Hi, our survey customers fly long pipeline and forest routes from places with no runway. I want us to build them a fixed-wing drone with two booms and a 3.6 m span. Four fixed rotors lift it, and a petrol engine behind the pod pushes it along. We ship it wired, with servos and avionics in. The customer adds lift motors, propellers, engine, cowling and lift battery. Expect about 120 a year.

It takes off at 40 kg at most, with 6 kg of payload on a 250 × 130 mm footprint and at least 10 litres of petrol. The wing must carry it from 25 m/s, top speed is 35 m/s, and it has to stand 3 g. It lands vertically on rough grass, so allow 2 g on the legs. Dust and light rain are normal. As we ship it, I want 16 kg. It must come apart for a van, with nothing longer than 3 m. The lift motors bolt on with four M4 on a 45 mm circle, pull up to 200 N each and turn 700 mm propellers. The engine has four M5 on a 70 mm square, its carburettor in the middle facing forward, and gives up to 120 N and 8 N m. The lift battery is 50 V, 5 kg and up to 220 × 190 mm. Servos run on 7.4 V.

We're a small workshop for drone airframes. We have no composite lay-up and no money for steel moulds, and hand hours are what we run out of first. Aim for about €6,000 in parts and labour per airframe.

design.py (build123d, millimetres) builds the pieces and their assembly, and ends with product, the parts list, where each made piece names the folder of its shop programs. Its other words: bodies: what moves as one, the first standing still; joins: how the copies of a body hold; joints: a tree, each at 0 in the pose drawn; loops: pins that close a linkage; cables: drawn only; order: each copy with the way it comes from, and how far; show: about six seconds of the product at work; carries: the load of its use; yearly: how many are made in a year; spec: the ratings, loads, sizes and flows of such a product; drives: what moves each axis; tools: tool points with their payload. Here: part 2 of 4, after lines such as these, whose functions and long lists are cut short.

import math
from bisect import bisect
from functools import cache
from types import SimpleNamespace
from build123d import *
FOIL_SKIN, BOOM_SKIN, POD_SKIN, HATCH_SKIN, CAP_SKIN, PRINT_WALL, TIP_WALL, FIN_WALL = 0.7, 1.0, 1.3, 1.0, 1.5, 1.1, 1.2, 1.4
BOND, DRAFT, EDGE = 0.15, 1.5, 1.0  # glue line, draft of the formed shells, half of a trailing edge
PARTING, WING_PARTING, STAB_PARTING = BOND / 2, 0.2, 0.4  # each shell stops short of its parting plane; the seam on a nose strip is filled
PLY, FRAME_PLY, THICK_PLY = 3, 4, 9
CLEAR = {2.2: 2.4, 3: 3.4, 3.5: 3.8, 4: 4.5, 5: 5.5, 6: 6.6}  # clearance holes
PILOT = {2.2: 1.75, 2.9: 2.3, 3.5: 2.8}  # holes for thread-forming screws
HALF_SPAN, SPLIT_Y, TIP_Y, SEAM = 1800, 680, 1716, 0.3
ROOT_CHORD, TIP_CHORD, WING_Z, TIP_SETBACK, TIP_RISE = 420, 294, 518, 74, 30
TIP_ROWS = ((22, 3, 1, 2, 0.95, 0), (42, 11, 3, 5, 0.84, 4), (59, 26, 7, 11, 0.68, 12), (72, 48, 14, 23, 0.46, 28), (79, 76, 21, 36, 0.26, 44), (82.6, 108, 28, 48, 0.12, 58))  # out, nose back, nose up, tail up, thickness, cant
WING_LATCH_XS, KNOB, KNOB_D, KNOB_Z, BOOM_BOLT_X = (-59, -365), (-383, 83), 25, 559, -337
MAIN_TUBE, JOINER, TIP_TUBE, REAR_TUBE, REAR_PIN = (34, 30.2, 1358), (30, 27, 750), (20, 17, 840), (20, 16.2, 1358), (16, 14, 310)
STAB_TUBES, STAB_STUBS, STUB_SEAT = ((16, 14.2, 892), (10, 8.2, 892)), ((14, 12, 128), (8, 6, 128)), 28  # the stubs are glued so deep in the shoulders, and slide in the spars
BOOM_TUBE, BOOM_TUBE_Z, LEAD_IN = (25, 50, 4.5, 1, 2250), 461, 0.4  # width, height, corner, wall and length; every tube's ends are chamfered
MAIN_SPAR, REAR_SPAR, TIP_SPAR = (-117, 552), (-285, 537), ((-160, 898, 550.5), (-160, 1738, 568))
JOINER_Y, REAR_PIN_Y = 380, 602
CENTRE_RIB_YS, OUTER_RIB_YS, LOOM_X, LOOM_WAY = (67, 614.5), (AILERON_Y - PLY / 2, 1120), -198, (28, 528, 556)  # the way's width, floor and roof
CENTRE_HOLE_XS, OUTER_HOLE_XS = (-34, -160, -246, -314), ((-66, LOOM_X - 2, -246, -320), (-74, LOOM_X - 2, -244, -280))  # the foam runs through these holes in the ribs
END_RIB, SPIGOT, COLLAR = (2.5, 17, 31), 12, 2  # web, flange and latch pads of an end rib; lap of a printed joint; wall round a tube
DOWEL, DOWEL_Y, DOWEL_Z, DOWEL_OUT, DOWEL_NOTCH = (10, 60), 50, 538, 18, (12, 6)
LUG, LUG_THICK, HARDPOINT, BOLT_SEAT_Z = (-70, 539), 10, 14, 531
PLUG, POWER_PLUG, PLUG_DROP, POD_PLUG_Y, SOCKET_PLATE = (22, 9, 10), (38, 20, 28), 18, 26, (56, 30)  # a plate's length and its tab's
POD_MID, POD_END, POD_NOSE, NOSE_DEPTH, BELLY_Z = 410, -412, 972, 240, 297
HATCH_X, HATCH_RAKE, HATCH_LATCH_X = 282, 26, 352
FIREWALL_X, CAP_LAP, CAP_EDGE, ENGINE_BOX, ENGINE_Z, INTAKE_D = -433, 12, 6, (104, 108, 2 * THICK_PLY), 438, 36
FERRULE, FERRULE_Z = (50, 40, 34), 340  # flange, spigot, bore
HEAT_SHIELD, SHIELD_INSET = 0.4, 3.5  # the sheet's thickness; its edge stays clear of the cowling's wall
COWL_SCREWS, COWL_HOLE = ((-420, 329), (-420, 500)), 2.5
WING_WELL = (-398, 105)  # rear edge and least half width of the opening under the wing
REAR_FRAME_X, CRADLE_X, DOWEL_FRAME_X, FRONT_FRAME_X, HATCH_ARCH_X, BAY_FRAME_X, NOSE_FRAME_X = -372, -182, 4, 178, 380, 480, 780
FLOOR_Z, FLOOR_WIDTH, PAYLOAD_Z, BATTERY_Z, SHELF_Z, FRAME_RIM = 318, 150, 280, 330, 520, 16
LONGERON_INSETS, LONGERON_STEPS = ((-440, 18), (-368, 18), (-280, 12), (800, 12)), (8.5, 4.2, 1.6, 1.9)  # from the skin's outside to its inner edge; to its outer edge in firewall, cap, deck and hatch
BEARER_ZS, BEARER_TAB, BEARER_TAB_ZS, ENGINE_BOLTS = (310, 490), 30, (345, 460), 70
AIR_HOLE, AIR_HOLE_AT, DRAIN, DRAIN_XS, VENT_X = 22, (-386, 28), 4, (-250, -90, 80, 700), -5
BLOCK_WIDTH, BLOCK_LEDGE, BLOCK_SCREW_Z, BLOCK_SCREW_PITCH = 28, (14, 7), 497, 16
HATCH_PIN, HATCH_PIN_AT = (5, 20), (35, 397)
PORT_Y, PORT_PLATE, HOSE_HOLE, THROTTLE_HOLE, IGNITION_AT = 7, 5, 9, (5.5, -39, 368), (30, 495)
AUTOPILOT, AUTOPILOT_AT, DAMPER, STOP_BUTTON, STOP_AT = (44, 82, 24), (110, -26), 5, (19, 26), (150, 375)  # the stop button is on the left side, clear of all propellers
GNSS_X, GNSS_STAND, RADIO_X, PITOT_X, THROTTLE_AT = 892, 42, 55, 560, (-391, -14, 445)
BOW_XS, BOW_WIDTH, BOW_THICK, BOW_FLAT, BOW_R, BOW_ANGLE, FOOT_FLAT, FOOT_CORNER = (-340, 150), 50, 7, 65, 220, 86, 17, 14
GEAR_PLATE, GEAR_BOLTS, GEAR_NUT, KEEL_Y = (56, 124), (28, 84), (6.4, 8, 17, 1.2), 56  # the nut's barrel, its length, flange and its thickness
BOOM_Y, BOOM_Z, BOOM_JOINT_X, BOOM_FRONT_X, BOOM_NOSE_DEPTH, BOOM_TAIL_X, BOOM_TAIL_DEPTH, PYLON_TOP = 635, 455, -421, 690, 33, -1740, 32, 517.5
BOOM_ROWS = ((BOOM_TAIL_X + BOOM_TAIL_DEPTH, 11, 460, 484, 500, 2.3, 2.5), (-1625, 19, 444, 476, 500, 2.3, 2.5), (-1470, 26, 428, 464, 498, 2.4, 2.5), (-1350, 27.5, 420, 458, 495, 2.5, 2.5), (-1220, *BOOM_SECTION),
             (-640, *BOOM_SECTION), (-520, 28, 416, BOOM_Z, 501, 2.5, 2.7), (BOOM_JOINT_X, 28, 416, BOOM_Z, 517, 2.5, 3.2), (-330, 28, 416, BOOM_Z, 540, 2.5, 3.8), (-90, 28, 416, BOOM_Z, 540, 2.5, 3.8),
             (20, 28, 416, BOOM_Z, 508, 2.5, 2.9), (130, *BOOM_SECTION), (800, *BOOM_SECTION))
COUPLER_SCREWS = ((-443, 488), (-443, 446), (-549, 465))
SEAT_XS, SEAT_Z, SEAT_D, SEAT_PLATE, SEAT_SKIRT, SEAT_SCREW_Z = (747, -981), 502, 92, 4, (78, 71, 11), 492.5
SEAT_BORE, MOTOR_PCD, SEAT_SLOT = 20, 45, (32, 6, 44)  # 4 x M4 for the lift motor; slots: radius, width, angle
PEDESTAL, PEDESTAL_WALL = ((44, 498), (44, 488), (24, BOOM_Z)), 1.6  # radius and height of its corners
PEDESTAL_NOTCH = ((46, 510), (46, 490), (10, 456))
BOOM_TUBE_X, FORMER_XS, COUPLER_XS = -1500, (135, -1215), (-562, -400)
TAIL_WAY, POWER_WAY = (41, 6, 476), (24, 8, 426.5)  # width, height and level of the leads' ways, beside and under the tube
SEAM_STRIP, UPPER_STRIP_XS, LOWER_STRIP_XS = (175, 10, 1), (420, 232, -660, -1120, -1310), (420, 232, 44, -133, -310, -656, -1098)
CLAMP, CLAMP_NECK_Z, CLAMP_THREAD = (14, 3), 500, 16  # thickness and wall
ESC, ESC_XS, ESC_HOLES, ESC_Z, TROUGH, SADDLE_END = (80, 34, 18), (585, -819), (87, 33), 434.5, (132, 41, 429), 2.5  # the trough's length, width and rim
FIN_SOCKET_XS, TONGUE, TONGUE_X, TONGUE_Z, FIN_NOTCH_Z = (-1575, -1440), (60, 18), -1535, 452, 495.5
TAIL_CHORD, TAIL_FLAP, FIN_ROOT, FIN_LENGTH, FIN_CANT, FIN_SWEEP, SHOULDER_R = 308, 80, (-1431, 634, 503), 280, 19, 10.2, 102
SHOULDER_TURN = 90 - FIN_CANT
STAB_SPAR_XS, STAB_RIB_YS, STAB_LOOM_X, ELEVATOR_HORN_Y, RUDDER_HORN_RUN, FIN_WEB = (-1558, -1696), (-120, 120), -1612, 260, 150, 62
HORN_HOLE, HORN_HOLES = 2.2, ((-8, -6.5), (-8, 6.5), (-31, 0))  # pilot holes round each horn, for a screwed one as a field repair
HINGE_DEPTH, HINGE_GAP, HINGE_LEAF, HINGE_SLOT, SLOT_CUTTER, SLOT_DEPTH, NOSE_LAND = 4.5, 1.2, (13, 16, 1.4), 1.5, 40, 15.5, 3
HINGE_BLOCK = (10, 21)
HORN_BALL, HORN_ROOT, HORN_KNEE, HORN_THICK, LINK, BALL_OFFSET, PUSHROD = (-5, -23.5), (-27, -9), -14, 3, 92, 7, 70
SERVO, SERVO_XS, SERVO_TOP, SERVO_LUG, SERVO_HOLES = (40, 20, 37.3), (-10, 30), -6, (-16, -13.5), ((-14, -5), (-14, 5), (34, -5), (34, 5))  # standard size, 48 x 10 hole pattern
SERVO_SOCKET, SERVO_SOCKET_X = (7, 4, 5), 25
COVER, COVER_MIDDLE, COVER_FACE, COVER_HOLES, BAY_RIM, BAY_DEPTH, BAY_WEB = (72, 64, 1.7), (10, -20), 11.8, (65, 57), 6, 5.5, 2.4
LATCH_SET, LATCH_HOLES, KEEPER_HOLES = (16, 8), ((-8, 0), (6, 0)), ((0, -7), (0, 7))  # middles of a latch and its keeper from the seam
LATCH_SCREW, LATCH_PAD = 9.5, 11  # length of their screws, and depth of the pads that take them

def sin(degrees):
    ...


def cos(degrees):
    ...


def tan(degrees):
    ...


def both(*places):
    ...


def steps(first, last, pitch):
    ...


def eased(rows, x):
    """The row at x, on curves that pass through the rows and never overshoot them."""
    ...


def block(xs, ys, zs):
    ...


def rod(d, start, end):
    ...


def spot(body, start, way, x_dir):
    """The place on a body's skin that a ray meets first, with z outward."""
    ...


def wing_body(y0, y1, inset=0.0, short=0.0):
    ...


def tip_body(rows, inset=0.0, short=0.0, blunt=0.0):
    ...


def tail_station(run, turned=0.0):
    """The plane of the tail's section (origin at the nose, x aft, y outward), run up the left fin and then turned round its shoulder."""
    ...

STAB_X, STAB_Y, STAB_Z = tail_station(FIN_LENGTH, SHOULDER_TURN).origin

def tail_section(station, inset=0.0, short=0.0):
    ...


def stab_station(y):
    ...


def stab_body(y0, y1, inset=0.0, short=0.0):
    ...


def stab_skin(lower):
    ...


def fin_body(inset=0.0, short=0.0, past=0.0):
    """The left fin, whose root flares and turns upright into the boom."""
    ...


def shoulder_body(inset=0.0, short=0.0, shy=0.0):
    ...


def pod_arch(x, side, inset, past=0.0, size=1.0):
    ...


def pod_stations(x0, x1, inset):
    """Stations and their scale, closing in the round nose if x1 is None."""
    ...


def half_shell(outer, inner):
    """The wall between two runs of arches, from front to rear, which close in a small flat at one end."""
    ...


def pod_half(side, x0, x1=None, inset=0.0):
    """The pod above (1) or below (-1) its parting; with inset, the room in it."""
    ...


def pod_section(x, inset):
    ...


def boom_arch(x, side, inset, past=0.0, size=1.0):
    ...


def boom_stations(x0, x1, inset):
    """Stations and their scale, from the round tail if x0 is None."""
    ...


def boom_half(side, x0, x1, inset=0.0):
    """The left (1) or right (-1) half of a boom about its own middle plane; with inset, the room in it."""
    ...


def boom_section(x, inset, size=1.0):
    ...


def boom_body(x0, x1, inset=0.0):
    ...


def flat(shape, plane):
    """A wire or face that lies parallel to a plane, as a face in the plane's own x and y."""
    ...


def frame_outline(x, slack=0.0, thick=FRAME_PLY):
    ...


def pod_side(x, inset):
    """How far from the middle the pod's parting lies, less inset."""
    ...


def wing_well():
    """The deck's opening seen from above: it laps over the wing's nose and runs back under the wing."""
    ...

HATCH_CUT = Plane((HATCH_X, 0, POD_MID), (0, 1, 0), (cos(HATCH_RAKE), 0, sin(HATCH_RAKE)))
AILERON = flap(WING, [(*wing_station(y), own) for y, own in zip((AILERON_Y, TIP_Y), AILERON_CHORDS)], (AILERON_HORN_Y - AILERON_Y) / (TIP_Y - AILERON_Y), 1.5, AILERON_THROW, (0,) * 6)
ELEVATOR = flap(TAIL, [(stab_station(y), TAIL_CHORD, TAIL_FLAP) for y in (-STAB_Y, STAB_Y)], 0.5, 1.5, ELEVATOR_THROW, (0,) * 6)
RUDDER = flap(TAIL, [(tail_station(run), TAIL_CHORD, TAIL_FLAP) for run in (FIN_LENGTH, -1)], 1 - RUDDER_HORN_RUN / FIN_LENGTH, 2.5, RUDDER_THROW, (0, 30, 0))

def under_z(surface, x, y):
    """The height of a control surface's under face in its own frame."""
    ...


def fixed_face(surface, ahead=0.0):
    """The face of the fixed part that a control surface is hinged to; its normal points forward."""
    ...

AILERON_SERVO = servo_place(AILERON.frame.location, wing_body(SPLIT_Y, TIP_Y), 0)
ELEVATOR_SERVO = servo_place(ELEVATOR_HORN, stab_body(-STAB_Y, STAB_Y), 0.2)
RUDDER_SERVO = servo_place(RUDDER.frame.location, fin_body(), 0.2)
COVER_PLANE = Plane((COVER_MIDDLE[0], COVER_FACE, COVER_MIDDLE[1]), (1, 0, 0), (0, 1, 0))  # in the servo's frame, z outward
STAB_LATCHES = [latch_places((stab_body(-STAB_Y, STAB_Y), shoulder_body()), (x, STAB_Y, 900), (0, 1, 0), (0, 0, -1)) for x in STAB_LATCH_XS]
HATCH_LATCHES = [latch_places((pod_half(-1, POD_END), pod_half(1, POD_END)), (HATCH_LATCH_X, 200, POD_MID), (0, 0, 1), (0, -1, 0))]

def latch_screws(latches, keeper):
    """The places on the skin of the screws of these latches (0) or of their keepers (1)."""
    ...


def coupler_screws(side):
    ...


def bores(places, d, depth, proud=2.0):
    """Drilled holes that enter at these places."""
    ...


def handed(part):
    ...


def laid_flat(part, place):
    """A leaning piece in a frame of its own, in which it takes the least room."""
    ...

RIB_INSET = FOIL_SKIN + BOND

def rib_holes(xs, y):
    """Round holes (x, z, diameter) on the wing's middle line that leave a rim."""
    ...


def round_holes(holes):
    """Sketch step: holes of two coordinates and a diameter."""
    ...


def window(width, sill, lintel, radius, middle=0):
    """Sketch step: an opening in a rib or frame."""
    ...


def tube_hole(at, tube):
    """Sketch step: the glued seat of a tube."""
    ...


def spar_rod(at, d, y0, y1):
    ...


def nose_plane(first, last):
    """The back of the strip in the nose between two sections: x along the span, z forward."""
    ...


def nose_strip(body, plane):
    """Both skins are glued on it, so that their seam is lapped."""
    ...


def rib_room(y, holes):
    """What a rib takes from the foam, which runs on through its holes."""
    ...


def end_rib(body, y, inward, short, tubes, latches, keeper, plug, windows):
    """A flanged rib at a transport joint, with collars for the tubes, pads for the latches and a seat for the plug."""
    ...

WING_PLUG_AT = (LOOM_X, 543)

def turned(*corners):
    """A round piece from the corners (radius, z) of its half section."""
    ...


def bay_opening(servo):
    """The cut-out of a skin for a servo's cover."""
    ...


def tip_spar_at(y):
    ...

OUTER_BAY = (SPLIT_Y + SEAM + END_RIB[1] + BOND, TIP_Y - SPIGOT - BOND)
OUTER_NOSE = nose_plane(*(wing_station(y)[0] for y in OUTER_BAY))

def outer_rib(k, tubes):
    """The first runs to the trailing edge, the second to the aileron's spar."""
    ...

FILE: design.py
def make_joiner_rib():
    return outer_rib(1, ((MAIN_SPAR, JOINER),))


@cache
def make_outer_nose_strip_left():
    length = (OUTER_BAY[1] - OUTER_BAY[0]) / OUTER_NOSE.x_dir.Y
    root, tip = (Plane(OUTER_NOSE.from_local_coords((x, 0, 0)), z_dir=OUTER_NOSE.x_dir) for x in (0.5, length - 0.5))  # its ends are square
    return nose_strip(wing_body(*OUTER_BAY, RIB_INSET, 24).split(root).split(tip, Keep.BOTTOM), OUTER_NOSE)


def make_outer_nose_strip_right():
    return handed(make_outer_nose_strip_left())


def hinge_places(surface, droop=0):
    return [surface.frame.location * Pos(0, y, 0) * Rot(0, -droop, 0) for y in surface.hinges]


def hinge_boss(start, grow=0.0):
    """Round the fixed leaf of a hinge, from start to beyond its end."""
    half, high = HINGE_BLOCK[1] / 2 + grow, HINGE_DEPTH - RIB_INSET
    return block((start, HINGE_GAP + PLY + HINGE_BLOCK[0] + grow), (-half, half), (-high - grow, high + 10 * grow))


def hinge_slot():
    return block((0, HINGE_LEAF[0] + 0.2), (-HINGE_LEAF[1] / 2 - 0.5, HINGE_LEAF[1] / 2 + 0.5), (-HINGE_SLOT / 2, HINGE_SLOT / 2))


def make_hinge_block():
    """Glued to the spar and the skin, it holds the whole length of a leaf."""
    with BuildPart() as boss:
        add(hinge_boss(HINGE_GAP + PLY))
        add(hinge_slot(), mode=Mode.SUBTRACT)
    return boss.part


def bay_hollows(servo, way):
    """What the foam leaves free round a servo and for the slack of its lead; way is that room in the servo's frame."""
    return [servo * block((-33, 53), (-60, 30), (-59.5, 19.5)), servo * block(*way)]


def hinge_hollows(surface):
    return [place * hinge_boss(0, BOND) for place in hinge_places(surface)]


@cache
def make_outer_foam_left():
    gap, (start, end) = 2 * BOND, map(Vector, TIP_SPAR)
    behind = block((-2000, 0), (OUTER_RIB_YS[0], HALF_SPAN), (500, 900)).split(fixed_face(AILERON, PLY + BOND), Keep.BOTTOM)
    tubes = [spar_rod(at, tube[0] + gap, SPLIT_Y, y + tube[2] + BOND) for at, tube, y in ((MAIN_SPAR, JOINER, JOINER_Y), (REAR_SPAR, REAR_PIN, REAR_PIN_Y))]
    with BuildPart() as foam:
        add(wing_body(*OUTER_BAY, RIB_INSET, 24))
        split(bisect_by=OUTER_NOSE.offset(-BOND), keep=Keep.BOTTOM)
        add([*tubes, rod(TIP_TUBE[0] + gap, start - (end - start).normalized(), end)], mode=Mode.SUBTRACT)
        add([behind, *(rib_room(y, rib_holes(xs, y)) for y, xs in zip(OUTER_RIB_YS, OUTER_HOLE_XS))], mode=Mode.SUBTRACT)
        add(rod(16, (LOOM_X, SPLIT_Y, WING_PLUG_AT[1]), (AILERON_SERVO * Pos(SERVO_SOCKET_X, -7, -100)).position), mode=Mode.SUBTRACT)
        add([*bay_hollows(AILERON_SERVO, ((-12, 36), (-16, 4), (-108, -50))), *hinge_hollows(AILERON)], mode=Mode.SUBTRACT)
    return foam.part


def make_outer_foam_right():
    return handed(make_outer_foam_left())


def aft_spar(surface, shy):
    """The web that a control surface is hinged to; x runs along the hinge."""
    ys = (surface.span[0] + shy, surface.span[1] - shy)
    lows = [under_z(surface, HINGE_GAP, y) + RIB_INSET for y in ys]
    with BuildPart() as spar:
        with BuildSketch(Plane.XZ):
            Polygon((ys[0], lows[0]), (ys[1], lows[1]), (ys[1], HINGE_DEPTH - RIB_INSET), (ys[0], HINGE_DEPTH - RIB_INSET), align=None)
            with Locations(*((y, 0) for y in surface.hinges)):
                SlotOverall(HINGE_LEAF[1] + HINGE_SLOT + 0.5, HINGE_SLOT, mode=Mode.SUBTRACT)
        extrude(amount=PLY / 2, both=True)
    return spar.part


def aft_spar_place(surface):
    return surface.frame.location * Pos(HINGE_GAP + PLY / 2, 0, 0) * Rot(0, 0, 90)


def make_aileron_spar():
    return aft_spar(AILERON, 0.6)


@cache
def make_wing_tip_left():
    """Turned up at its trailing edge, and lapped into the skins."""
    start, end = (Vector(x, y, z) for y in (TIP_Y - SPIGOT, TIP_SPAR[1][1] + 1) for x, z in [tip_spar_at(y)])
    collar = rod(TIP_TUBE[0] + 2 * COLLAR, start - (0, 2, 0), end + (0, 2, 0))
    room = tip_body(TIP_ROWS[:4], TIP_WALL, 24, 0.05).split(Plane.XZ.offset(-TIP_Y - 1.5), Keep.BOTTOM)
    with BuildPart() as tip:
        add(tip_body(TIP_ROWS))
        add(wing_body(TIP_Y - SPIGOT, TIP_Y, RIB_INSET, 75))
        add([room.cut(collar), wing_body(TIP_Y - SPIGOT - 1, TIP_Y - 0.3, RIB_INSET + 1.4, 77).cut(collar)], mode=Mode.SUBTRACT)
        add(rod(TIP_TUBE[0] + 2 * BOND, start * 1.1 - end * 0.1, end), mode=Mode.SUBTRACT)
        add([spar_rod((x, 565), 16, TIP_Y - 2, TIP_Y + 3) for x in (-115, -205, -240)], mode=Mode.SUBTRACT)  # powder outlets
    return tip.part


def make_wing_tip_right():
    return handed(make_wing_tip_left())


def control_surface(surface, horns):
    with BuildPart() as wedge:
        with BuildSketch(Plane.XY.offset(HINGE_DEPTH)):
            Polygon(*surface.outline, align=None)
        extrude(amount=-30, dir=(0, 0, 1))
        split(bisect_by=surface.under)
        bevel = surface.throw[1] + 1
        split(bisect_by=Plane((-HINGE_GAP, 0, -NOSE_LAND), (0, 1, 0), (-cos(bevel), 0, sin(bevel))))
        with Locations(*((SLOT_CUTTER / 2 - SLOT_DEPTH, y) for y in surface.hinges)):
            Cylinder(SLOT_CUTTER / 2, HINGE_SLOT, mode=Mode.SUBTRACT)
        with BuildSketch():
            with Locations(*((sum(HORN_ROOT) / 2, y) for y in horns)):
                SlotCenterToCenter(HORN_ROOT[1] - HORN_ROOT[0], HORN_THICK + 0.2)
        extrude(amount=-20, mode=Mode.SUBTRACT)
        add(bores([Pos(x, horn + y, HINGE_DEPTH) for horn in horns for x, y in HORN_HOLES], HORN_HOLE, 25), mode=Mode.SUBTRACT)
    return wedge.part


@cache
def make_aileron_left():
    return control_surface(AILERON, (0,))


def make_aileron_right():
    return handed(make_aileron_left())


def make_horn():
    with BuildPart() as horn:
        with BuildSketch(Plane.XZ):
            Polygon((HORN_ROOT[0], 0), (HORN_ROOT[0], HORN_KNEE), (HORN_BALL[0] - 2.5, HORN_BALL[1] - 3.5), (HORN_BALL[0] + 3.5, HORN_BALL[1] + 2.5), (HORN_ROOT[1], HORN_KNEE), (HORN_ROOT[1], 0), align=None)
            with Locations(HORN_BALL):
                Circle(5)
                Circle(1.5, mode=Mode.SUBTRACT)
        extrude(amount=HORN_THICK / 2, both=True)
    return horn.part


def servo_posts(y0, y1):
    """Two posts for a servo's lugs, in its own frame, between these heights."""
    with BuildPart() as posts:
        add([block(xs, (y0, y1), (SERVO_LUG[0] - 10, SERVO_LUG[0])) for xs in ((SERVO_XS[0] - 8, SERVO_XS[0] - 0.3), (SERVO_XS[1] + 0.3, SERVO_XS[1] + 8))])
        add(bores([Pos(x, y, SERVO_LUG[0]) for x, y in SERVO_HOLES], PILOT[2.9], 11), mode=Mode.SUBTRACT)
    return posts.part


@cache
def make_servo_cover_left():
    """Carries the servo, whose arm swings through it."""
    with BuildPart() as cover:
        with BuildSketch(COVER_PLANE):
            RectangleRounded(*COVER[:2], 3.5)
            with GridLocations(COVER_HOLES[0], COVER_HOLES[1] / 2, 2, 3):
                Circle(CLEAR[2.2] / 2 + 0.1, mode=Mode.SUBTRACT)
            with Locations((-COVER_MIDDLE[0], COVER_MIDDLE[1])):
                SlotOverall(36, 6, mode=Mode.SUBTRACT)
        extrude(amount=-COVER[2])
        add(servo_posts(-9, COVER_FACE - COVER[2]))
    return cover.part


def make_servo_cover_right():
    return handed(make_servo_cover_left())


def bay_blank(servo):
    """A rim for the cover, and two webs to the far skin, which take the servo's torque; its lead passes through them."""
    reach = COVER[1] / 2 + BAY_RIM - BAY_WEB / 2
    webs = [block((-22, 41), (-30, COVER_FACE - 3), (z - BAY_WEB / 2, z + BAY_WEB / 2)).cut(rod(9, (SERVO_SOCKET_X, -1, z - BAY_WEB), (SERVO_SOCKET_X, -1, z + BAY_WEB))) for z in (COVER_MIDDLE[1] - reach, COVER_MIDDLE[1] + reach)]
    with BuildPart() as blank:
        with BuildSketch(Plane(servo * COVER_PLANE.location).offset(3)):
            RectangleRounded(COVER[0] + 2 * BAY_RIM, COVER[1] + 2 * BAY_RIM, 8)
        extrude(amount=-3 - COVER[2] - BAY_DEPTH)
        add([servo * web for web in webs])
    return blank.part


def bay_room(servo):
    """The cover's rebate, the servo's way in and the holes of the cover's screws."""
    plane = Plane(servo * COVER_PLANE.location).offset(-COVER[2])
    with BuildPart() as room:
        extrude(bay_opening(servo), 5)
        extrude(bay_opening(servo), -COVER[2])
        with BuildSketch(plane):
            RectangleRounded(COVER_HOLES[0] - 6, COVER_HOLES[1] + 1, 2)
            with GridLocations(COVER_HOLES[0], COVER_HOLES[1] / 2, 2, 3):
                Circle(PILOT[2.2] / 2)
        extrude(amount=-BAY_DEPTH - 0.5)
    return room.part


def servo_frame(servo, body):
    with BuildPart() as frame:
        add(bay_blank(servo))
        add(body, mode=Mode.INTERSECT)
        add(bay_room(servo), mode=Mode.SUBTRACT)
    return frame.part


@cache
def make_wing_servo_frame_left():
    return servo_frame(AILERON_SERVO, wing_body(*OUTER_RIB_YS, RIB_INSET, 24))


def make_wing_servo_frame_right():
    return handed(make_wing_servo_frame_left())


# ---------------------------------------------------------------- booms (each about its own middle plane)

BOOM_INSET = BOOM_SKIN + BOND


def tube_section(grow=0.0):
    """The outside of the boom's tube, which clocks all that is threaded on it; the boom's jig sets their stations."""
    width, height, corner, *_ = BOOM_TUBE
    with BuildSketch() as section:
        with Locations((0, BOOM_TUBE_Z)):
            RectangleRounded(width + 2 * grow, height + 2 * grow, corner + grow)
    return section.sketch.face()


def boom_bar(grow, x0, x1):
    return Solid.extrude(Plane.YZ.offset(x0) * tube_section(grow), (x1 - x0, 0, 0))


@cache
def boom_ways():
    """The tube's seat, a bay on each side of it for the tail's leads, and a slot under it for a controller's."""
    with BuildSketch() as ways:
        add(tube_section(BOND))
        for width, height, z in (TAIL_WAY, POWER_WAY):
            with Locations((0, z)):
                SlotOverall(width, height)
    return ways.sketch


def former_face():
    """Sketch step: the boom's inside where it runs parallel, with its ways."""
    add(flat(boom_section(FORMER_XS[0], BOOM_INSET), Plane.YZ))
    add(boom_ways(), mode=Mode.SUBTRACT)


def trough_notch(x):
    """Sketch step: the opening under a boom for a controller, whose heat a closed ABS shell would keep in"""
    with Locations((x, TROUGH[2] - 12)):
        RectangleRounded(TROUGH[0], 24, 5.5)


@cache
def front_boom_notch():
    with BuildSketch(Plane.XZ) as notch:
        trough_notch(ESC_XS[0])
    return notch.sketch


def notch_corners(gap=0.0):
    """The rear pedestal's notch in the boom, seen from the side."""
    half = [(x + gap, z - gap) for x, z in PEDESTAL_NOTCH]
    return [*((SEAT_XS[1] + x, z) for x, z in half), *((SEAT_XS[1] - x, z) for x, z in half[::-1])]


@cache
def tail_boom_notches():
    with BuildSketch(Plane.XZ) as notches:
        Polygon(*notch_corners(0.2)[::-1], align=None)
        fillet(notches.vertices().group_by(Axis.Y)[0], 6)
        with Locations((TONGUE_X, FIN_NOTCH_Z + 10)):
            RectangleRounded(TONGUE[0] + 12, 20, 5.5)  # under the fin's root
        trough_notch(ESC_XS[1])
    return notches.sketch


@cache
def make_front_boom_shell_left():
    with BuildPart() as shell:
        add(boom_half(1, BOOM_JOINT_X, BOOM_FRONT_X - SEAM))
        add(boom_half(1, BOOM_JOINT_X - 2, BOOM_FRONT_X + 2, BOOM_SKIN), mode=Mode.SUBTRACT)
        split(bisect_by=Plane.XY.offset(PYLON_TOP), keep=Keep.BOTTOM)
        extrude(front_boom_notch(), 40, both=True, mode=Mode.SUBTRACT)
    return shell.part


def make_front_boom_shell_right():
    return handed(make_front_boom_shell_left())


@cache
def make_tail_boom_shell_left():
    with BuildPart() as shell:
        add(half_shell(*([boom_arch(x, 1, inset, -PARTING, size) for x, size in boom_stations(None, BOOM_JOINT_X - SEAM, inset)] for inset in (0, BOOM_SKIN))))
        extrude(tail_boom_notches(), 40, both=True, mode=Mode.SUBTRACT)
        add(bores(coupler_screws(1), CLEAR[3.5], 3), mode=Mode.SUBTRACT)
    return shell.part


def make_tail_boom_shell_right():
    return handed(make_tail_boom_shell_left())


def make_seam_strip():
    """Glued half on each shell, behind their seam."""
    with BuildPart() as strip:
        Box(*SEAM_STRIP)
    return strip.part


def make_boom_former():
    with BuildPart() as former:
        with BuildSketch(Plane.YZ):
            former_face()
        extrude(amount=PLY / 2, both=True)
    return former.part


ESC_SCREWS = [Pos(x * ESC_HOLES[0] / 2, y * ESC_HOLES[1] / 2, ESC_Z) * Rot(180, 0, 0) for x in (-1, 1) for y in (-1, 1)]


def make_controller_saddle():
    """A trough and a spine between two formers. The controller hangs in it with its fins in the rotor's wash, and comes out from below."""
    (length, width, rim), roof = TROUGH, BOOM_TUBE_Z - BOOM_TUBE[1] / 2 - BOND
    xs = (-length / 2, length / 2)
    with BuildPart() as saddle:
        with BuildSketch(Plane.YZ):
            former_face()
        extrude(amount=length / 2 + SADDLE_END, both=True)
        add([block(xs, (-40, 40), (roof, 510)).cut(block(xs, (-2, 2), (BOOM_TUBE_Z, 510))), block(xs, (-40, 40), (400, rim)), block(xs, (-width / 2, width / 2), (400, ESC_Z))], mode=Mode.SUBTRACT)
        add([place * rod(7, (0, 0, 0), (0, 0, -10)) for place in ESC_SCREWS])
        add(bores(ESC_SCREWS, PILOT[2.9], 11), mode=Mode.SUBTRACT)
    return saddle.part


def pedestal_cone(x, wall=0.0):
    """The cone under a motor seat, or the room in it."""
    (r0, z0), (r1, z1), (r2, z2) = PEDESTAL
    bore, floor = SEAT_SKIRT[0] / 2 + BOND, SEAT_Z - SEAT_PLATE - SEAT_SKIRT[2] - 1
    corners = ((bore, z0 + 1), (bore, floor), (r2 - wall, z2 + 1)) if wall else PEDESTAL
    return turned((0, corners[0][1]), *corners, (0, corners[-1][1])).moved(Pos(x, 0, 0) * Rot(0, 0, 20))


def seat_screws(x):
    return [Pos(x, 0, SEAT_SCREW_Z) * Rot(0, 0, angle) * Pos(PEDESTAL[0][0], 0, 0) * Rot(0, 90, 0) for angle in (45, 135, 225, 315)]


def pedestal_web(x):
    """Takes a rotor's thrust from the cone into the tube."""
    (_, _), (r1, z1), (r2, z2) = PEDESTAL
    top = SEAT_Z - SEAT_PLATE - SEAT_SKIRT[2] - 1.5
    with BuildPart() as web:
        with BuildSketch(Plane.YZ.offset(x)):
            add(flat(boom_section(FORMER_XS[0], BOOM_INSET), Plane.YZ))
            Polygon((1 - r2, z2), (r2 - 1, z2), (r1 - 1, z1), (1 - r1, z1), align=None)
            with Locations((0, top + 10)):
                Rectangle(100, 20, mode=Mode.SUBTRACT)
            add(boom_ways(), mode=Mode.SUBTRACT)
        extrude(amount=1.5, both=True)
        add(boom_bar(COLLAR, x - 18, x + 6))
    return web.part


def make_boom_nose():
    x = SEAT_XS[0]
    with BuildPart() as nose:
        add([boom_body(BOOM_FRONT_X, None), pedestal_cone(x), boom_body(BOOM_FRONT_X - SPIGOT, BOOM_FRONT_X, BOOM_INSET)])
        add(boom_body(BOOM_FRONT_X + 1, None, BOOM_INSET + PRINT_WALL), mode=Mode.SUBTRACT)
        add(boom_body(BOOM_FRONT_X - SPIGOT - 1, BOOM_FRONT_X + 2, BOOM_INSET + PRINT_WALL + 0.2), mode=Mode.SUBTRACT)
        add(pedestal_cone(x, PEDESTAL_WALL), mode=Mode.SUBTRACT)
        add(pedestal_web(x))
        add([boom_bar(BOND, x - 40, BOOM_TUBE_X + BOOM_TUBE[-1]), *bores(seat_screws(x), CLEAR[3], 7)], mode=Mode.SUBTRACT)
    return nose.part


def make_rear_pedestal():
    x = SEAT_XS[1]
    with BuildPart() as pedestal:
        add([boom_body(x - 60, x + 60), pedestal_cone(x)])
        add([boom_body(x - 62, x + 62, PEDESTAL_WALL), pedestal_cone(x, PEDESTAL_WALL)], mode=Mode.SUBTRACT)
        with BuildSketch(Plane.XZ) as notch:
            Polygon(*notch_corners()[::-1], align=None)
            fillet(notch.vertices().group_by(Axis.Y)[0], 6)
        extrude(amount=50, both=True, mode=Mode.INTERSECT)
        add(pedestal_web(x))
        add([boom_bar(BOND, x - 40, x + 40), *bores(seat_screws(x), CLEAR[3], 7)], mode=Mode.SUBTRACT)
    return pedestal.part


def make_motor_seat():
    """z = 0 on the face that takes the lift motor."""
    rim, (outer, inner, skirt) = SEAT_D / 2, SEAT_SKIRT
    low = -SEAT_PLATE - skirt
    with BuildPart() as seat:
        add(turned((SEAT_BORE / 2, -SEAT_PLATE), (inner / 2, -SEAT_PLATE), (inner / 2, low), (outer / 2 - 0.5, low), (outer / 2, low + 0.5), (outer / 2, -SEAT_PLATE), (rim, -SEAT_PLATE), (rim, -0.5), (rim - 0.5, 0), (SEAT_BORE / 2, 0)))
        with BuildSketch():
            with PolarLocations(MOTOR_PCD / 2, 4, 45):
                Circle(CLEAR[4] / 2)
            for angle in (0, 90, 180, 270):
                SlotArc(Edge.make_circle(SEAT_SLOT[0], start_angle=angle - SEAT_SLOT[2] / 2, end_angle=angle + SEAT_SLOT[2] / 2), SEAT_SLOT[1])
        extrude(amount=-SEAT_PLATE, mode=Mode.SUBTRACT)
        add(bores([Pos(0, 0, -SEAT_Z) * place for place in seat_screws(0)], 3, 9), mode=Mode.SUBTRACT)
    return seat.part


def make_coupler():
    """The sleeve that joins the two lengths of a boom's shell for good; the boom travels in one piece."""
    webs = [block((x - 1, x + 1), (-40, 40), (400, 530)) for x in sorted({x for x, _ in COUPLER_SCREWS})]
    webs += [place * rod(8, (0, 0, 3), (0, 0, -11.5)) for side in (1, -1) for place in coupler_screws(side)] + [boom_bar(COLLAR, x - 5, x + 5) for x in {x for x, _ in COUPLER_SCREWS}]
    x0, x1 = COUPLER_XS
    with BuildPart() as coupler:
        add(boom_body(x0, x1, BOOM_INSET + 0.05))
        add(boom_body(x0 - 2, x1 + 2, BOOM_INSET + 1.3).cut(*webs), mode=Mode.SUBTRACT)
        add(block((BOOM_JOINT_X - 12, x1 + 1), (-40, 40), (PYLON_TOP - 14, 540)), mode=Mode.SUBTRACT)
        with BuildSketch(Plane.YZ.offset(x0 + 5)):
            add(boom_ways())
        extrude(amount=x1 - x0 - 25, mode=Mode.SUBTRACT)
        add(bores([*coupler_screws(1), *coupler_screws(-1)], PILOT[3.5], 10.5), mode=Mode.SUBTRACT)
    return coupler.part


def clamp_body(neck, top):
    """A ring that is glued on the boom's tube, and narrows to a neck."""
    half, shoulder = BOOM_TUBE[0] / 2, BOOM_TUBE_Z + BOOM_TUBE[1] / 2 - BOOM_TUBE[2]
    with BuildPart() as clamp:
        with BuildSketch(Plane.YZ) as face:
            add(tube_section(CLAMP[1]))
            side = [(half + CLAMP[1], shoulder), (half + CLAMP[1], shoulder + 6), (neck / 2, CLAMP_NECK_Z), (neck / 2, top)]
            Polygon(*side, *((-y, z) for y, z in side[::-1]), align=None)
            fillet(face.vertices().filter_by_position(Axis.Y, shoulder + 1, CLAMP_NECK_Z + 1), 6)
            add(tube_section(0.1), mode=Mode.SUBTRACT)
        extrude(amount=CLAMP[0] / 2, both=True)
    return clamp.part


def make_front_clamp():
    with BuildPart() as clamp:
        add(clamp_body(LUG_THICK, LUG[1] + 9))
        add(spar_rod((0, LUG[1]), CLEAR[6], -LUG_THICK, LUG_THICK), mode=Mode.SUBTRACT)
    return clamp.part


REAR_CLAMP_TOP = WING_Z + RIB_INSET


def make_rear_clamp():
    with BuildPart() as clamp:
        add(clamp_body(HARDPOINT, REAR_CLAMP_TOP))
        add([rod(6, (0, 0, REAR_CLAMP_TOP - CLAMP_THREAD), (0, 0, REAR_CLAMP_TOP + 1)), rod(5, (0, 0, BOOM_TUBE_Z), (0, 0, REAR_CLAMP_TOP))], mode=Mode.SUBTRACT)
    return clamp.part


def tongue_block(grow, top):
    return block((TONGUE_X - TONGUE[0] / 2 - grow, TONGUE_X + TONGUE[0] / 2 + grow), (-TONGUE[1] / 2 - grow, TONGUE[1] / 2 + grow), (TONGUE_Z - grow, top))


DOOR_Z = BOOM_TUBE_Z + BOOM_TUBE[1] / 2 + COLLAR


def tongue_door():
    """The tail's leads come in over the tube."""
    return block((TONGUE_X, FIN_SOCKET_XS[1] + 1), (-7, 7), (DOOR_Z, DOOR_Z + 8))


def make_fin_socket():
    """Caps the boom's tube and takes the fin's tongue."""
    x0, x1 = FIN_SOCKET_XS
    with BuildPart() as socket:
        add([block((x, x + 2), (-40, 40), (400, 510)) for x in (x0 + 1, x1 - 3)])
        add([boom_bar(COLLAR, BOOM_TUBE_X - 4, x1 - 2), tongue_block(COLLAR, 510), block((x0 + 2, TONGUE_X), (-1.2, 1.2), (TONGUE_Z, 510)), block((x0 + 2, x1 - 2), (-1.2, 1.2), (400, TONGUE_Z + 1))])
        add(boom_body(x0, x1, BOOM_INSET + 0.05), mode=Mode.INTERSECT)
        split(bisect_by=Plane.XY.offset(FIN_NOTCH_Z - 4), keep=Keep.BOTTOM)
        add([boom_bar(BOND, BOOM_TUBE_X, x1 + 1), tongue_block(BOND, 510), tongue_door()], mode=Mode.SUBTRACT)
    return socket.part


# ---------------------------------------------------------------- tail

FIN_PLACE, SHOULDER_PLACE = Pos(FIN_ROOT) * Rot(FIN_CANT - 1, -FIN_SWEEP, 0), Pos(FIN_ROOT) * Rot(FIN_CANT + SHOULDER_TURN / 2 - 4, 0, 0)


@cache
def make_fin_left():
    """Hollow, with a main web, a hinge web with bosses and a servo bay; its root is saddled on the boom."""
    on_boom = Pos(0, BOOM_Y, 0)
    boom = lambda inset: on_boom * boom_body(BOOM_ROWS[0][0], FIN_ROOT[0] + 80, inset)
    top, root = tail_station(FIN_LENGTH - SPIGOT - 2), tail_station(0)
    slant = Plane(root.from_local_coords((FIN_WEB, 0)), root.y_dir, root.y_dir.cross(top.origin - root.origin))
    web = (slant.location * block((-30, 30), (-400, 400), (-FIN_WALL / 2, FIN_WALL / 2))).split(top)
    room = fin_body(FIN_WALL, 30, 2).split(fixed_face(RUDDER, PLY)).cut(boom(-BOND - FIN_WALL)).cut(web, bay_blank(RUDDER_SERVO), on_boom * block((TONGUE_X - 36, TONGUE_X + 36), (-30, 30), (470, 508)))
    room = room.cut(*(place * hinge_boss(0) for place in hinge_places(RUDDER)))
    with BuildPart() as fin:
        add(fin_body())
        split(bisect_by=fixed_face(RUDDER))
        add(boom(-BOND), mode=Mode.SUBTRACT)
        add(on_boom * tongue_block(0, 503))
        add(room, mode=Mode.SUBTRACT)
        add([on_boom * tongue_block(-1.5, 512), on_boom * tongue_door(), bay_room(RUDDER_SERVO)], mode=Mode.SUBTRACT)
        add([place * hinge_slot() for place in hinge_places(RUDDER)], mode=Mode.SUBTRACT)
    return laid_flat(fin.part, FIN_PLACE)


def make_fin_right():
    return handed(make_fin_left())


STAB_PLUG_AT = (STAB_LOOM_X, STAB_Z)
STAB_SPARS = [((x, STAB_Z), tube) for x, tube in zip(STAB_SPAR_XS, STAB_TUBES)]


@cache
def make_shoulder_left():
    """Turns the fin into the stabiliser: a spigot below, and at its inner face two braced seats for the stubs."""
    lap = lambda inset, short, run, over: Solid.make_loft([tail_section(tail_station(r), inset, short) for r in (FIN_LENGTH - run, FIN_LENGTH + over)], ruled=True)
    reach, stubs = STAB_Y + STUB_SEAT, [((x, STAB_Z), tube) for x, tube in zip(STAB_SPAR_XS, STAB_STUBS)]
    kept = [spar_rod(at, tube[0] + 2 * COLLAR, STAB_Y - 1, reach + COLLAR) for at, tube in stubs]
    kept += [block((x - 0.8, x + 0.8), (STAB_Y - 1, reach), (STAB_Z - 30, STAB_Z + 30)) for x in STAB_SPAR_XS]
    kept += [pair[1] * block((-10, 6), (-11.5, 11.5), (3, -LATCH_PAD)) for pair in STAB_LATCHES]
    plug = lambda grow, y0, y1: block((STAB_LOOM_X - PLUG[0] / 2 - grow, STAB_LOOM_X + PLUG[0] / 2 + grow), (y0, y1), (STAB_Z - PLUG[1] / 2 - grow, STAB_Z + PLUG[1] / 2 + grow))
    with BuildPart() as shoulder:
        add([shoulder_body(), lap(FIN_WALL + BOND, TAIL_FLAP + 10, SPIGOT, 0)])
        add(shoulder_body(PRINT_WALL, 22, 1).cut(*kept, plug(2, STAB_Y - 1, STAB_Y + PLUG[2])), mode=Mode.SUBTRACT)
        add(lap(FIN_WALL + BOND + 1.3, TAIL_FLAP + 12, SPIGOT + 1, 4), mode=Mode.SUBTRACT)
        add([*(spar_rod(at, tube[0] + 2 * BOND, STAB_Y - 1, reach) for at, tube in stubs), plug(BOND, STAB_Y - 1, STAB_Y + PLUG[2] + 1)], mode=Mode.SUBTRACT)
        add(bores(latch_screws(STAB_LATCHES, 1), PILOT[2.2], LATCH_SCREW), mode=Mode.SUBTRACT)
    return laid_flat(shoulder.part, SHOULDER_PLACE)


def make_shoulder_right():
    return handed(make_shoulder_left())


def make_stabiliser_upper_skin():
    with BuildPart() as skin:
        add(stab_skin(False))
        split(bisect_by=fixed_face(ELEVATOR))
        add(bores(both(*latch_screws(STAB_LATCHES, 0)), CLEAR[2.2], 3), mode=Mode.SUBTRACT)
    return skin.part


def make_stabiliser_lower_skin():
    with BuildPart() as skin:
        add(stab_skin(True))
        split(bisect_by=fixed_face(ELEVATOR))
        for opening in (bay_opening(ELEVATOR_SERVO), bay_opening(ELEVATOR_SERVO).mirror(Plane.XZ)):
            extrude(opening, 5, both=True, mode=Mode.SUBTRACT)
    return skin.part


STAB_BAY, STAB_RIB_HOLES = STAB_Y - SEAM - END_RIB[1] - BOND, [(x, STAB_Z, 14) for x in (-1528, -1590, -1620, -1650)]
STAB_NOSE = nose_plane(stab_station(-STAB_BAY), stab_station(STAB_BAY))


def make_stabiliser_rib():
    with BuildPart() as rib:
        with BuildSketch(Plane.XZ):
            add(flat(Face(tail_section(stab_station(0), RIB_INSET, 30)).split(fixed_face(ELEVATOR, PLY + 0.05)).split(STAB_NOSE.offset(-BOND), Keep.BOTTOM), Plane.XZ))
            for at, tube in STAB_SPARS:
                tube_hole(at, tube)
            round_holes(STAB_RIB_HOLES)
        extrude(amount=PLY / 2, both=True)
    return rib.part


def make_stabiliser_nose_strip():
    return nose_strip(stab_body(-STAB_BAY, STAB_BAY, RIB_INSET, 30), STAB_NOSE)


def make_stabiliser_foam():
    left = [*bay_hollows(ELEVATOR_SERVO, ((8, 57), (-8, 4), (-108, 200))), *(pair[0] * block((-17.5, 17.5), (-12, 12), (3, -LATCH_PAD - 0.5)) for pair in STAB_LATCHES)]
    with BuildPart() as foam:
        add(stab_body(-STAB_BAY, STAB_BAY, RIB_INSET, 30))
        split(bisect_by=STAB_NOSE.offset(-BOND), keep=Keep.BOTTOM)
        split(bisect_by=fixed_face(ELEVATOR, PLY + BOND))
        add([*(spar_rod(at, tube[0] + 2 * BOND, -STAB_Y, STAB_Y) for at, tube in STAB_SPARS), *(rib_room(y, STAB_RIB_HOLES) for y in STAB_RIB_YS)], mode=Mode.SUBTRACT)
        add([*left, *(room.mirror(Plane.XZ) for room in left), *hinge_hollows(ELEVATOR)], mode=Mode.SUBTRACT)
    return foam.part


@cache
def make_stabiliser_end_rib_left():
    with BuildPart() as rib:
        add(end_rib(stab_body, STAB_Y - SEAM, -1, TAIL_FLAP, STAB_SPARS, STAB_LATCHES, 0, STAB_PLUG_AT, ((-1584, STAB_Z, 18), (-1645, STAB_Z, 16))))
        split(bisect_by=fixed_face(ELEVATOR, PLY + 0.05))
    return rib.part


def make_stabiliser_end_rib_right():
    return handed(make_stabiliser_end_rib_left())


def make_elevator_spar():
    return aft_spar(ELEVATOR, SEAM)


def make_stabiliser_servo_frame():
    return servo_frame(ELEVATOR_SERVO, stab_body(STAB_RIB_YS[1], STAB_BAY, RIB_INSET, 30))


def make_elevator():
    return control_surface(ELEVATOR, (ELEVATOR_HORN_Y, -ELEVATOR_HORN_Y))


@cache
def make_rudder_left():
    return control_surface(RUDDER, (0,))


def make_rudder_right():
    return handed(make_rudder_left())

# ---------------------------------------------------------------- pod

@cache
def pod_shell(side, skin=POD_SKIN):
    return half_shell(*([pod_arch(x, side, inset, -PARTING, size) for x, size in pod_stations(POD_END, None, inset)] for inset in (0, skin)))


GEAR_BOLT_AT = [(x + dx * GEAR_BOLTS[0] / 2, dy * GEAR_BOLTS[1] / 2) for x in BOW_XS for dx in (-1, 1) for dy in (-1, 1)]
GEAR_PLATE_Z = BELLY_Z + POD_SKIN + BOND
PITOT_PLACE, VENT_PLACE, *DRAIN_PLACES = (spot(pod_half(-1, POD_END), (x, 0, 0), (0, 0, 1), (1, 0, 0)) for x in (PITOT_X, VENT_X, *DRAIN_XS))
STOP_PLACE = spot(pod_half(-1, POD_END), (STOP_AT[0], 200, STOP_AT[1]), (0, -1, 0), (1, 0, 0))


def belly_holes():
    """Places and diameters: the latches' screws, the gear's bolts, the carburettor's air, the drains, the tank's vent, the pitot's stem and the stop button."""
    under = lambda x, y: Pos(x, y, BELLY_Z) * Rot(180, 0, 0)
    return [*((place, CLEAR[2.2]) for place in both(*latch_screws(HATCH_LATCHES, 0))), *((under(*at), CLEAR[5]) for at in GEAR_BOLT_AT), *((place, AIR_HOLE) for place in both(under(*AIR_HOLE_AT))),
            *((place, DRAIN) for place in DRAIN_PLACES), (VENT_PLACE, 6.2), (PITOT_PLACE, 8.2), (STOP_PLACE, STOP_BUTTON[0] + 0.5)]


def make_belly():
    with BuildPart() as belly:
        add(pod_shell(-1))
        add([hole for place, d in belly_holes() for hole in bores([place], d, 3)], mode=Mode.SUBTRACT)
    return belly.part


def make_deck():
    with BuildPart() as deck:
        add(pod_shell(1))
        split(bisect_by=HATCH_CUT, keep=Keep.BOTTOM)
        extrude(wing_well(), 600, dir=(0, 0, 1), mode=Mode.SUBTRACT)
    return deck.part


def make_hatch():
    with BuildPart() as hatch:
        add(pod_shell(1, HATCH_SKIN))
        split(bisect_by=HATCH_CUT.offset(2 * SEAM))
        add(bores(both(*latch_screws(HATCH_LATCHES, 1)), CLEAR[2.2], 3), mode=Mode.SUBTRACT)
    return hatch.part


@cache
def cap_body(inset, front):
    """The firewall's tray, which laps into the pod, with the engine's box on it; with inset, the room in it."""
    radius, back, start = CAP_EDGE - inset, FIREWALL_X + inset, POD_SKIN + BOND + inset
    lean = lambda x: (POD_END + CAP_LAP - x) * tan(DRAFT)
    rows = [(front, start + lean(front)), *((back + radius * (1 - sin(a)), start + lean(FIREWALL_X + CAP_EDGE) + radius * (1 - cos(a))) for a in (0, 30, 60, 90))]
    width, height, depth = ENGINE_BOX
    with BuildPart() as cap:
        add(Solid.make_loft([pod_section(POD_END, step).translate((x - POD_END, 0, 0)) for x, step in rows], ruled=True))
        with BuildSketch(Plane((back, 0, ENGINE_Z), (0, 1, 0), (-1, 0, 0))):
            RectangleRounded(width + depth - 1.2 * inset, height + depth - 1.2 * inset, 17 - inset)
        extrude(amount=depth, taper=26)
        fillet(cap.faces().sort_by(Axis.X)[0].edges(), 4.5 - inset)
        fillet([edge for edge in cap.edges().filter_by_position(Axis.X, back - 0.01, back + 0.01) if edge.geom_type != GeomType.BSPLINE], 3 + inset)
    return cap.part


@cache
def firewall_openings():
    """The carburettor's opening and the ferrule's seat."""
    with BuildSketch(Plane.YZ.offset(FIREWALL_X)) as openings:
        for z, d in ((ENGINE_Z, INTAKE_D), (FERRULE_Z, FERRULE[1] + 2 * BOND)):
            with Locations((0, z)):
                Circle(d / 2)
    return openings.sketch


def cowl_holes():
    return both(*(spot(cap_body(0, POD_END + CAP_LAP), (x, 200, z), (0, -1, 0), (1, 0, 0)) for x, z in COWL_SCREWS))


def make_firewall_cap():
    with BuildPart() as cap:
        add(cap_body(0, POD_END + CAP_LAP))
        add(cap_body(CAP_SKIN, POD_END + CAP_LAP + 1), mode=Mode.SUBTRACT)
        extrude(firewall_openings(), 25, both=True, mode=Mode.SUBTRACT)
        add(bores(cowl_holes(), COWL_HOLE, 3), mode=Mode.SUBTRACT)
    return cap.part


FIREWALL_PLATE_X = FIREWALL_X + CAP_SKIN + BOND
FIREWALL_FACE_X, LONGERON_Z = FIREWALL_PLATE_X + FRAME_PLY, POD_MID - THICK_PLY / 2
ENGINE_BOLT_AT, NUT_SEAT = [(y * ENGINE_BOLTS / 2, z * ENGINE_BOLTS / 2) for y in (-1, 1) for z in (-1, 1)], GEAR_NUT[0] + 0.1


def longeron_edge(x):
    """How far from the middle a longeron's inner edge lies."""
    return pod_side(x, *eased(LONGERON_INSETS, x))


def make_longeron():
    """Runs from the firewall to the nose frame. It backs the seam of belly and deck, is the lip under the hatch, and with the keels carries the nose."""
    ends = (FIREWALL_PLATE_X + BOND, FIREWALL_FACE_X + BOND, POD_END + CAP_LAP + 1, HATCH_X - 6, NOSE_FRAME_X + FRAME_PLY)
    runs = [[(x, pod_side(x if x0 > POD_END else POD_END, inset)) for x in steps(x0, x1, 28)] for x0, x1, inset in zip(ends, ends[1:], LONGERON_STEPS)]
    runs.append([(x, longeron_edge(x)) for x in steps(ends[-1], ends[0], 20)])
    with BuildPart() as longeron:
        with BuildSketch():
            with BuildLine():
                for points, following in zip(runs, runs[1:] + runs[:1]):
                    Spline(*points) if len(points) > 2 else Line(*points)
                    Line(points[-1], following[0])
            make_face()
        extrude(amount=THICK_PLY / 2, both=True)
    return longeron.part


def longeron_notches(x):
    """Sketch step: the longerons' seats in the frame at x."""
    middle = longeron_edge(x) - BOND + 15
    with Locations((middle, POD_MID), (-middle, POD_MID)):
        Rectangle(30, THICK_PLY + 2 * BOND, mode=Mode.SUBTRACT)


def bearer_slots():
    """Sketch step: for the tabs of the engine's bearers."""
    with Locations(*((y, z) for y in (KEEL_Y, -KEEL_Y) for z in BEARER_TAB_ZS)):
        Rectangle(FRAME_PLY + 2 * BOND, BEARER_TAB + 2 * BOND, mode=Mode.SUBTRACT)


def make_engine_bearer():
    """Two of them and the longerons tie the firewall to the rear frame, in line with the keels."""
    x0, x1, (low, high) = FIREWALL_FACE_X, REAR_FRAME_X, BEARER_ZS
    with BuildPart() as bearer:
        with BuildSketch(Plane.XZ):
            with Locations(((x0 + x1) / 2, (low + high) / 2)):
                Rectangle(x1 - x0, high - low)
            with Locations(*(((x0 + x1) / 2, z) for z in BEARER_TAB_ZS)):
                Rectangle(x1 - x0 + 2 * FRAME_PLY, BEARER_TAB)
            round_holes(((x0 + x1) / 2, z, 32) for z in steps(low + 35, high - 35, 55))
        extrude(amount=FRAME_PLY / 2, both=True)
    return bearer.part


def make_firewall_plate():
    with BuildPart() as plate:
        with BuildSketch(Plane.YZ.offset(FIREWALL_PLATE_X)):
            add(flat(pod_section(POD_END, POD_SKIN + CAP_EDGE + 1), Plane.YZ))
            longeron_notches(FIREWALL_PLATE_X)
            bearer_slots()
            round_holes((y, ENGINE_Z + z, NUT_SEAT) for y, z in ENGINE_BOLT_AT)
        extrude(amount=FRAME_PLY)
        extrude(firewall_openings(), 25, mode=Mode.SUBTRACT)
    return plate.part


def make_engine_pad():
    """Two of them fill the box. The engine's bolts go through them into tee nuts; the cap is drilled for these when the engine is fitted."""
    with BuildPart() as pad:
        with BuildSketch(Plane.YZ):
            RectangleRounded(ENGINE_BOX[0] - 6, ENGINE_BOX[1] - 6, 8)
            round_holes([(0, 0, INTAKE_D), *((y, z, NUT_SEAT) for y, z in ENGINE_BOLT_AT)])
        extrude(amount=THICK_PLY)
    return pad.part


FERRULE_LENGTH, FERRULE_RIM = 12, 6


def make_ferrule():
    """z = 0 on the firewall."""
    flange, spigot, bore = (d / 2 for d in FERRULE)
    return turned((bore, -FERRULE_LENGTH), (spigot - 0.5, -FERRULE_LENGTH), (spigot, 0.5 - FERRULE_LENGTH), (spigot, 0), (flange, 0), (flange, FERRULE_RIM - 2), (flange - 2, FERRULE_RIM), (bore, FERRULE_RIM))


def make_port_plate():
    """Glued in the ferrule behind the grommet; feed nipple and filler valve are screwed into it."""
    with BuildPart() as plate:
        with BuildSketch():
            Circle(FERRULE[2] / 2 - BOND)
            round_holes((y, 0, 6) for y in (PORT_Y, -PORT_Y))
        extrude(amount=PORT_PLATE)
    return plate.part


def shield_outline():
    """Sketch step: the firewall seen from the engine, open at the ferrule."""
    add(flat(pod_section(POD_END, SHIELD_INSET), Plane.YZ))
    round_holes([(0, FERRULE_Z, FERRULE[0] + 1)])


def make_firewall_felt():
    """Lies round the engine's box, level with its face; under the mount it would pack down."""
    width, height, depth = ENGINE_BOX
    with BuildPart() as felt:
        with BuildSketch(Plane.YZ.offset(FIREWALL_X - depth)):
            shield_outline()
            with Locations((0, ENGINE_Z)):
                Rectangle(width + depth + 6, height + depth + 6, mode=Mode.SUBTRACT)
        extrude(amount=depth)
    return felt.part


def make_heat_shield():
    """Lies on the felt and on the face of the engine's box; its four holes guide the drill through the cap."""
    with BuildPart() as shield:
        with BuildSketch(Plane.YZ.offset(FIREWALL_X - ENGINE_BOX[2])):
            shield_outline()
            round_holes([(0, ENGINE_Z, INTAKE_D), *((y, ENGINE_Z + z, CLEAR[5]) for y, z in ENGINE_BOLT_AT)])
        extrude(amount=-HEAT_SHIELD)
    return shield.part


BLOCK_SCREW_AT = [(side * KNOB[1] + dy * BLOCK_SCREW_PITCH / 2, BLOCK_SCREW_Z) for side in (1, -1) for dy in (-1, 1)]


def make_rear_frame():
    """A closed bulkhead between the carburettor's air box and the tank; hoses and leads are sealed in it."""
    with BuildPart() as frame:
        with BuildSketch(Plane.YZ.offset(REAR_FRAME_X)):
            add(frame_outline(REAR_FRAME_X, 0.05))
            longeron_notches(REAR_FRAME_X)
            bearer_slots()
            with Locations((0, FLOOR_Z + FRAME_PLY / 2)):
                Rectangle(FLOOR_WIDTH + 2 * BOND, FRAME_PLY + 2 * BOND, mode=Mode.SUBTRACT)
            with Locations(IGNITION_AT):
                Rectangle(PLUG[0] + 2 * BOND, PLUG[1] + 2 * BOND, mode=Mode.SUBTRACT)
            round_holes([*((*at, CLEAR[4]) for at in BLOCK_SCREW_AT), *((y, FERRULE_Z, HOSE_HOLE) for y in (PORT_Y, -PORT_Y)), (*THROTTLE_HOLE[1:], THROTTLE_HOLE[0])])
        extrude(amount=FRAME_PLY)
    return frame.part


def make_wing_seal():
    """Sponge, drawn pressed: it fills the gap between rear frame and wing, and laps over the deck at both ends."""
    outside = flat(pod_section(REAR_FRAME_X + FRAME_PLY / 2, -0.2), Plane.YZ)
    with BuildPart() as seal:
        for half, under in ((WING_WELL[1] + 1, frame_outline(REAR_FRAME_X)), (WING_WELL[1] + 7, outside)):
            with BuildSketch(Plane.YZ.offset(REAR_FRAME_X)):
                with Locations((0, WING_Z)):
                    Rectangle(2 * half, 12, align=(Align.CENTER, Align.MAX))
                add(under, mode=Mode.SUBTRACT)
            extrude(amount=FRAME_PLY)
    return seal.part


def make_dowel_frame():
    """The pod hangs on the wing's dowels by its arch."""
    with BuildSketch() as opening:
        with Locations((0, FLOOR_Z)):
            Rectangle(FLOOR_WIDTH + 60, SHELF_Z - 6 - FLOOR_Z, align=(Align.CENTER, Align.MIN))
        fillet(opening.vertices().group_by(Axis.Y)[-1], 70)
        fillet(opening.vertices().group_by(Axis.Y)[0], 29)
    with BuildPart() as frame:
        with BuildSketch(Plane.YZ.offset(DOWEL_FRAME_X)):
            add(frame_outline(DOWEL_FRAME_X, 0.1))
            add(opening.sketch, mode=Mode.SUBTRACT)
            longeron_notches(DOWEL_FRAME_X)
            round_holes((y, z, 20) for y in (121, -121) for z in (350, 382, 440))
            with Locations((DOWEL_Y, DOWEL_Z), (-DOWEL_Y, DOWEL_Z)):
                Circle(DOWEL[0] / 2 + 0.2, mode=Mode.SUBTRACT)
        extrude(amount=FRAME_PLY)
    return frame.part


def make_front_frame():
    with BuildPart() as frame:
        with BuildSketch(Plane.YZ.offset(FRONT_FRAME_X)):
            add(frame_outline(FRONT_FRAME_X, 0.1))
            window(FLOOR_WIDTH + 70, FLOOR_Z, SHELF_Z - 6, 34)
            round_holes((y, z, 20) for y in (129, -129) for z in (355, 385, 436))
            longeron_notches(FRONT_FRAME_X)
        extrude(amount=FRAME_PLY)
    return frame.part


def u_frame(x, sill, slack, holes=()):
    """An open frame under the longerons, with a level sill for a floor."""
    with BuildSketch() as room:
        add(frame_outline(x, FRAME_RIM))
        split(bisect_by=Plane.XZ.offset(-sill), keep=Keep.BOTTOM)
        with Locations((0, sill)):
            Rectangle(FLOOR_WIDTH + 0.4, FRAME_RIM, align=(Align.CENTER, Align.MIN))
    with BuildPart() as frame:
        with BuildSketch(Plane.YZ.offset(x)):
            add(frame_outline(x, slack))
            add(room.sketch, mode=Mode.SUBTRACT)
            split(bisect_by=Plane.XZ.offset(BOND - LONGERON_Z))
            round_holes(holes)
        extrude(amount=FRAME_PLY)
    return frame.part


def make_tank_cradle():
    return u_frame(CRADLE_X, FLOOR_Z, 0.05)


def make_bay_frame():
    return u_frame(BAY_FRAME_X, FLOOR_Z, 0.25, [(side * y, z, d) for side in (1, -1) for y, z, d in ((22, 293, 34), (84, 295, 28))])


HATCH_PIN_ATS = [(side * HATCH_PIN_AT[0], HATCH_PIN_AT[1]) for side in (1, -1)]
HATCH_FORMER_X = NOSE_FRAME_X + FRAME_PLY + 0.3


def make_nose_frame():
    with BuildPart() as frame:
        with BuildSketch(Plane.YZ.offset(NOSE_FRAME_X)):
            add(frame_outline(NOSE_FRAME_X, 0.3))
            split(bisect_by=Plane.XZ.offset(BOND - LONGERON_Z))
            window(230, BATTERY_Z, 384, 14)
            window(FLOOR_WIDTH - 20, PAYLOAD_Z, BATTERY_Z - 12, 4)
            round_holes((side * y, z, d) for side in (1, -1) for y, z, d in ((90, 303, 30), (137, 378, 24)))
            with Locations(*HATCH_PIN_ATS):
                Circle(HATCH_PIN[0] / 2 + 0.25, mode=Mode.SUBTRACT)
        extrude(amount=FRAME_PLY)
    return frame.part


def make_hatch_former():
    """Its tongue carries the two pins that hook the hatch under the nose frame."""
    with BuildPart() as former:
        with BuildSketch(Plane.YZ.offset(HATCH_FORMER_X)):
            add(frame_outline(HATCH_FORMER_X, 0.3 + HATCH_SKIN - POD_SKIN))
            split(bisect_by=Plane.XZ.offset(-POD_MID - 2), keep=Keep.BOTTOM)
            with Locations((0, HATCH_PIN_AT[1] + 5)):
                RectangleRounded(2 * HATCH_PIN_AT[0] + 24, 34, 8)
            add(frame_outline(HATCH_FORMER_X, FRAME_RIM).split(Plane.XZ.offset(-POD_MID - 22), Keep.BOTTOM), mode=Mode.SUBTRACT)
            with Locations(*HATCH_PIN_ATS):
                Circle(HATCH_PIN[0] / 2 + 0.05, mode=Mode.SUBTRACT)
        extrude(amount=FRAME_PLY)
    return former.part


def make_hatch_arch():
    with BuildPart() as arch_frame:
        with BuildSketch(Plane.YZ.offset(HATCH_ARCH_X)):
            add(frame_outline(HATCH_ARCH_X, 0.1 + HATCH_SKIN - POD_SKIN))
            add(frame_outline(HATCH_ARCH_X, FRAME_RIM), mode=Mode.SUBTRACT)
            split(bisect_by=Plane.XZ.offset(-LONGERON_Z - THICK_PLY - 0.5), keep=Keep.BOTTOM)
        extrude(amount=FRAME_PLY)
    return arch_frame.part


def latch_pad(keeper):
    """Backs the screws of a hatch latch or keeper; z = 0 on the skin's outside."""
    xs, half, skin = ((-2.5, 6), 12, HATCH_SKIN) if keeper else ((-13, 10), 7, POD_SKIN)
    with BuildPart() as pad:
        add(block(xs, (-half, half), (0, -LATCH_PAD)))
        add(HATCH_LATCHES[0][keeper].inverse() * pod_half(2 * keeper - 1, HATCH_LATCH_X - 40, HATCH_LATCH_X + 40, skin + BOND), mode=Mode.INTERSECT)
        add(bores([Pos(*hole) for hole in (LATCH_HOLES, KEEPER_HOLES)[keeper]], PILOT[2.2], LATCH_PAD + 1), mode=Mode.SUBTRACT)
    return pad.part


def make_latch_pad_left():
    return latch_pad(0)


def make_latch_pad_right():
    return handed(latch_pad(0))


def make_keeper_pad_left():
    return latch_pad(1)


def make_keeper_pad_right():
    return handed(latch_pad(1))
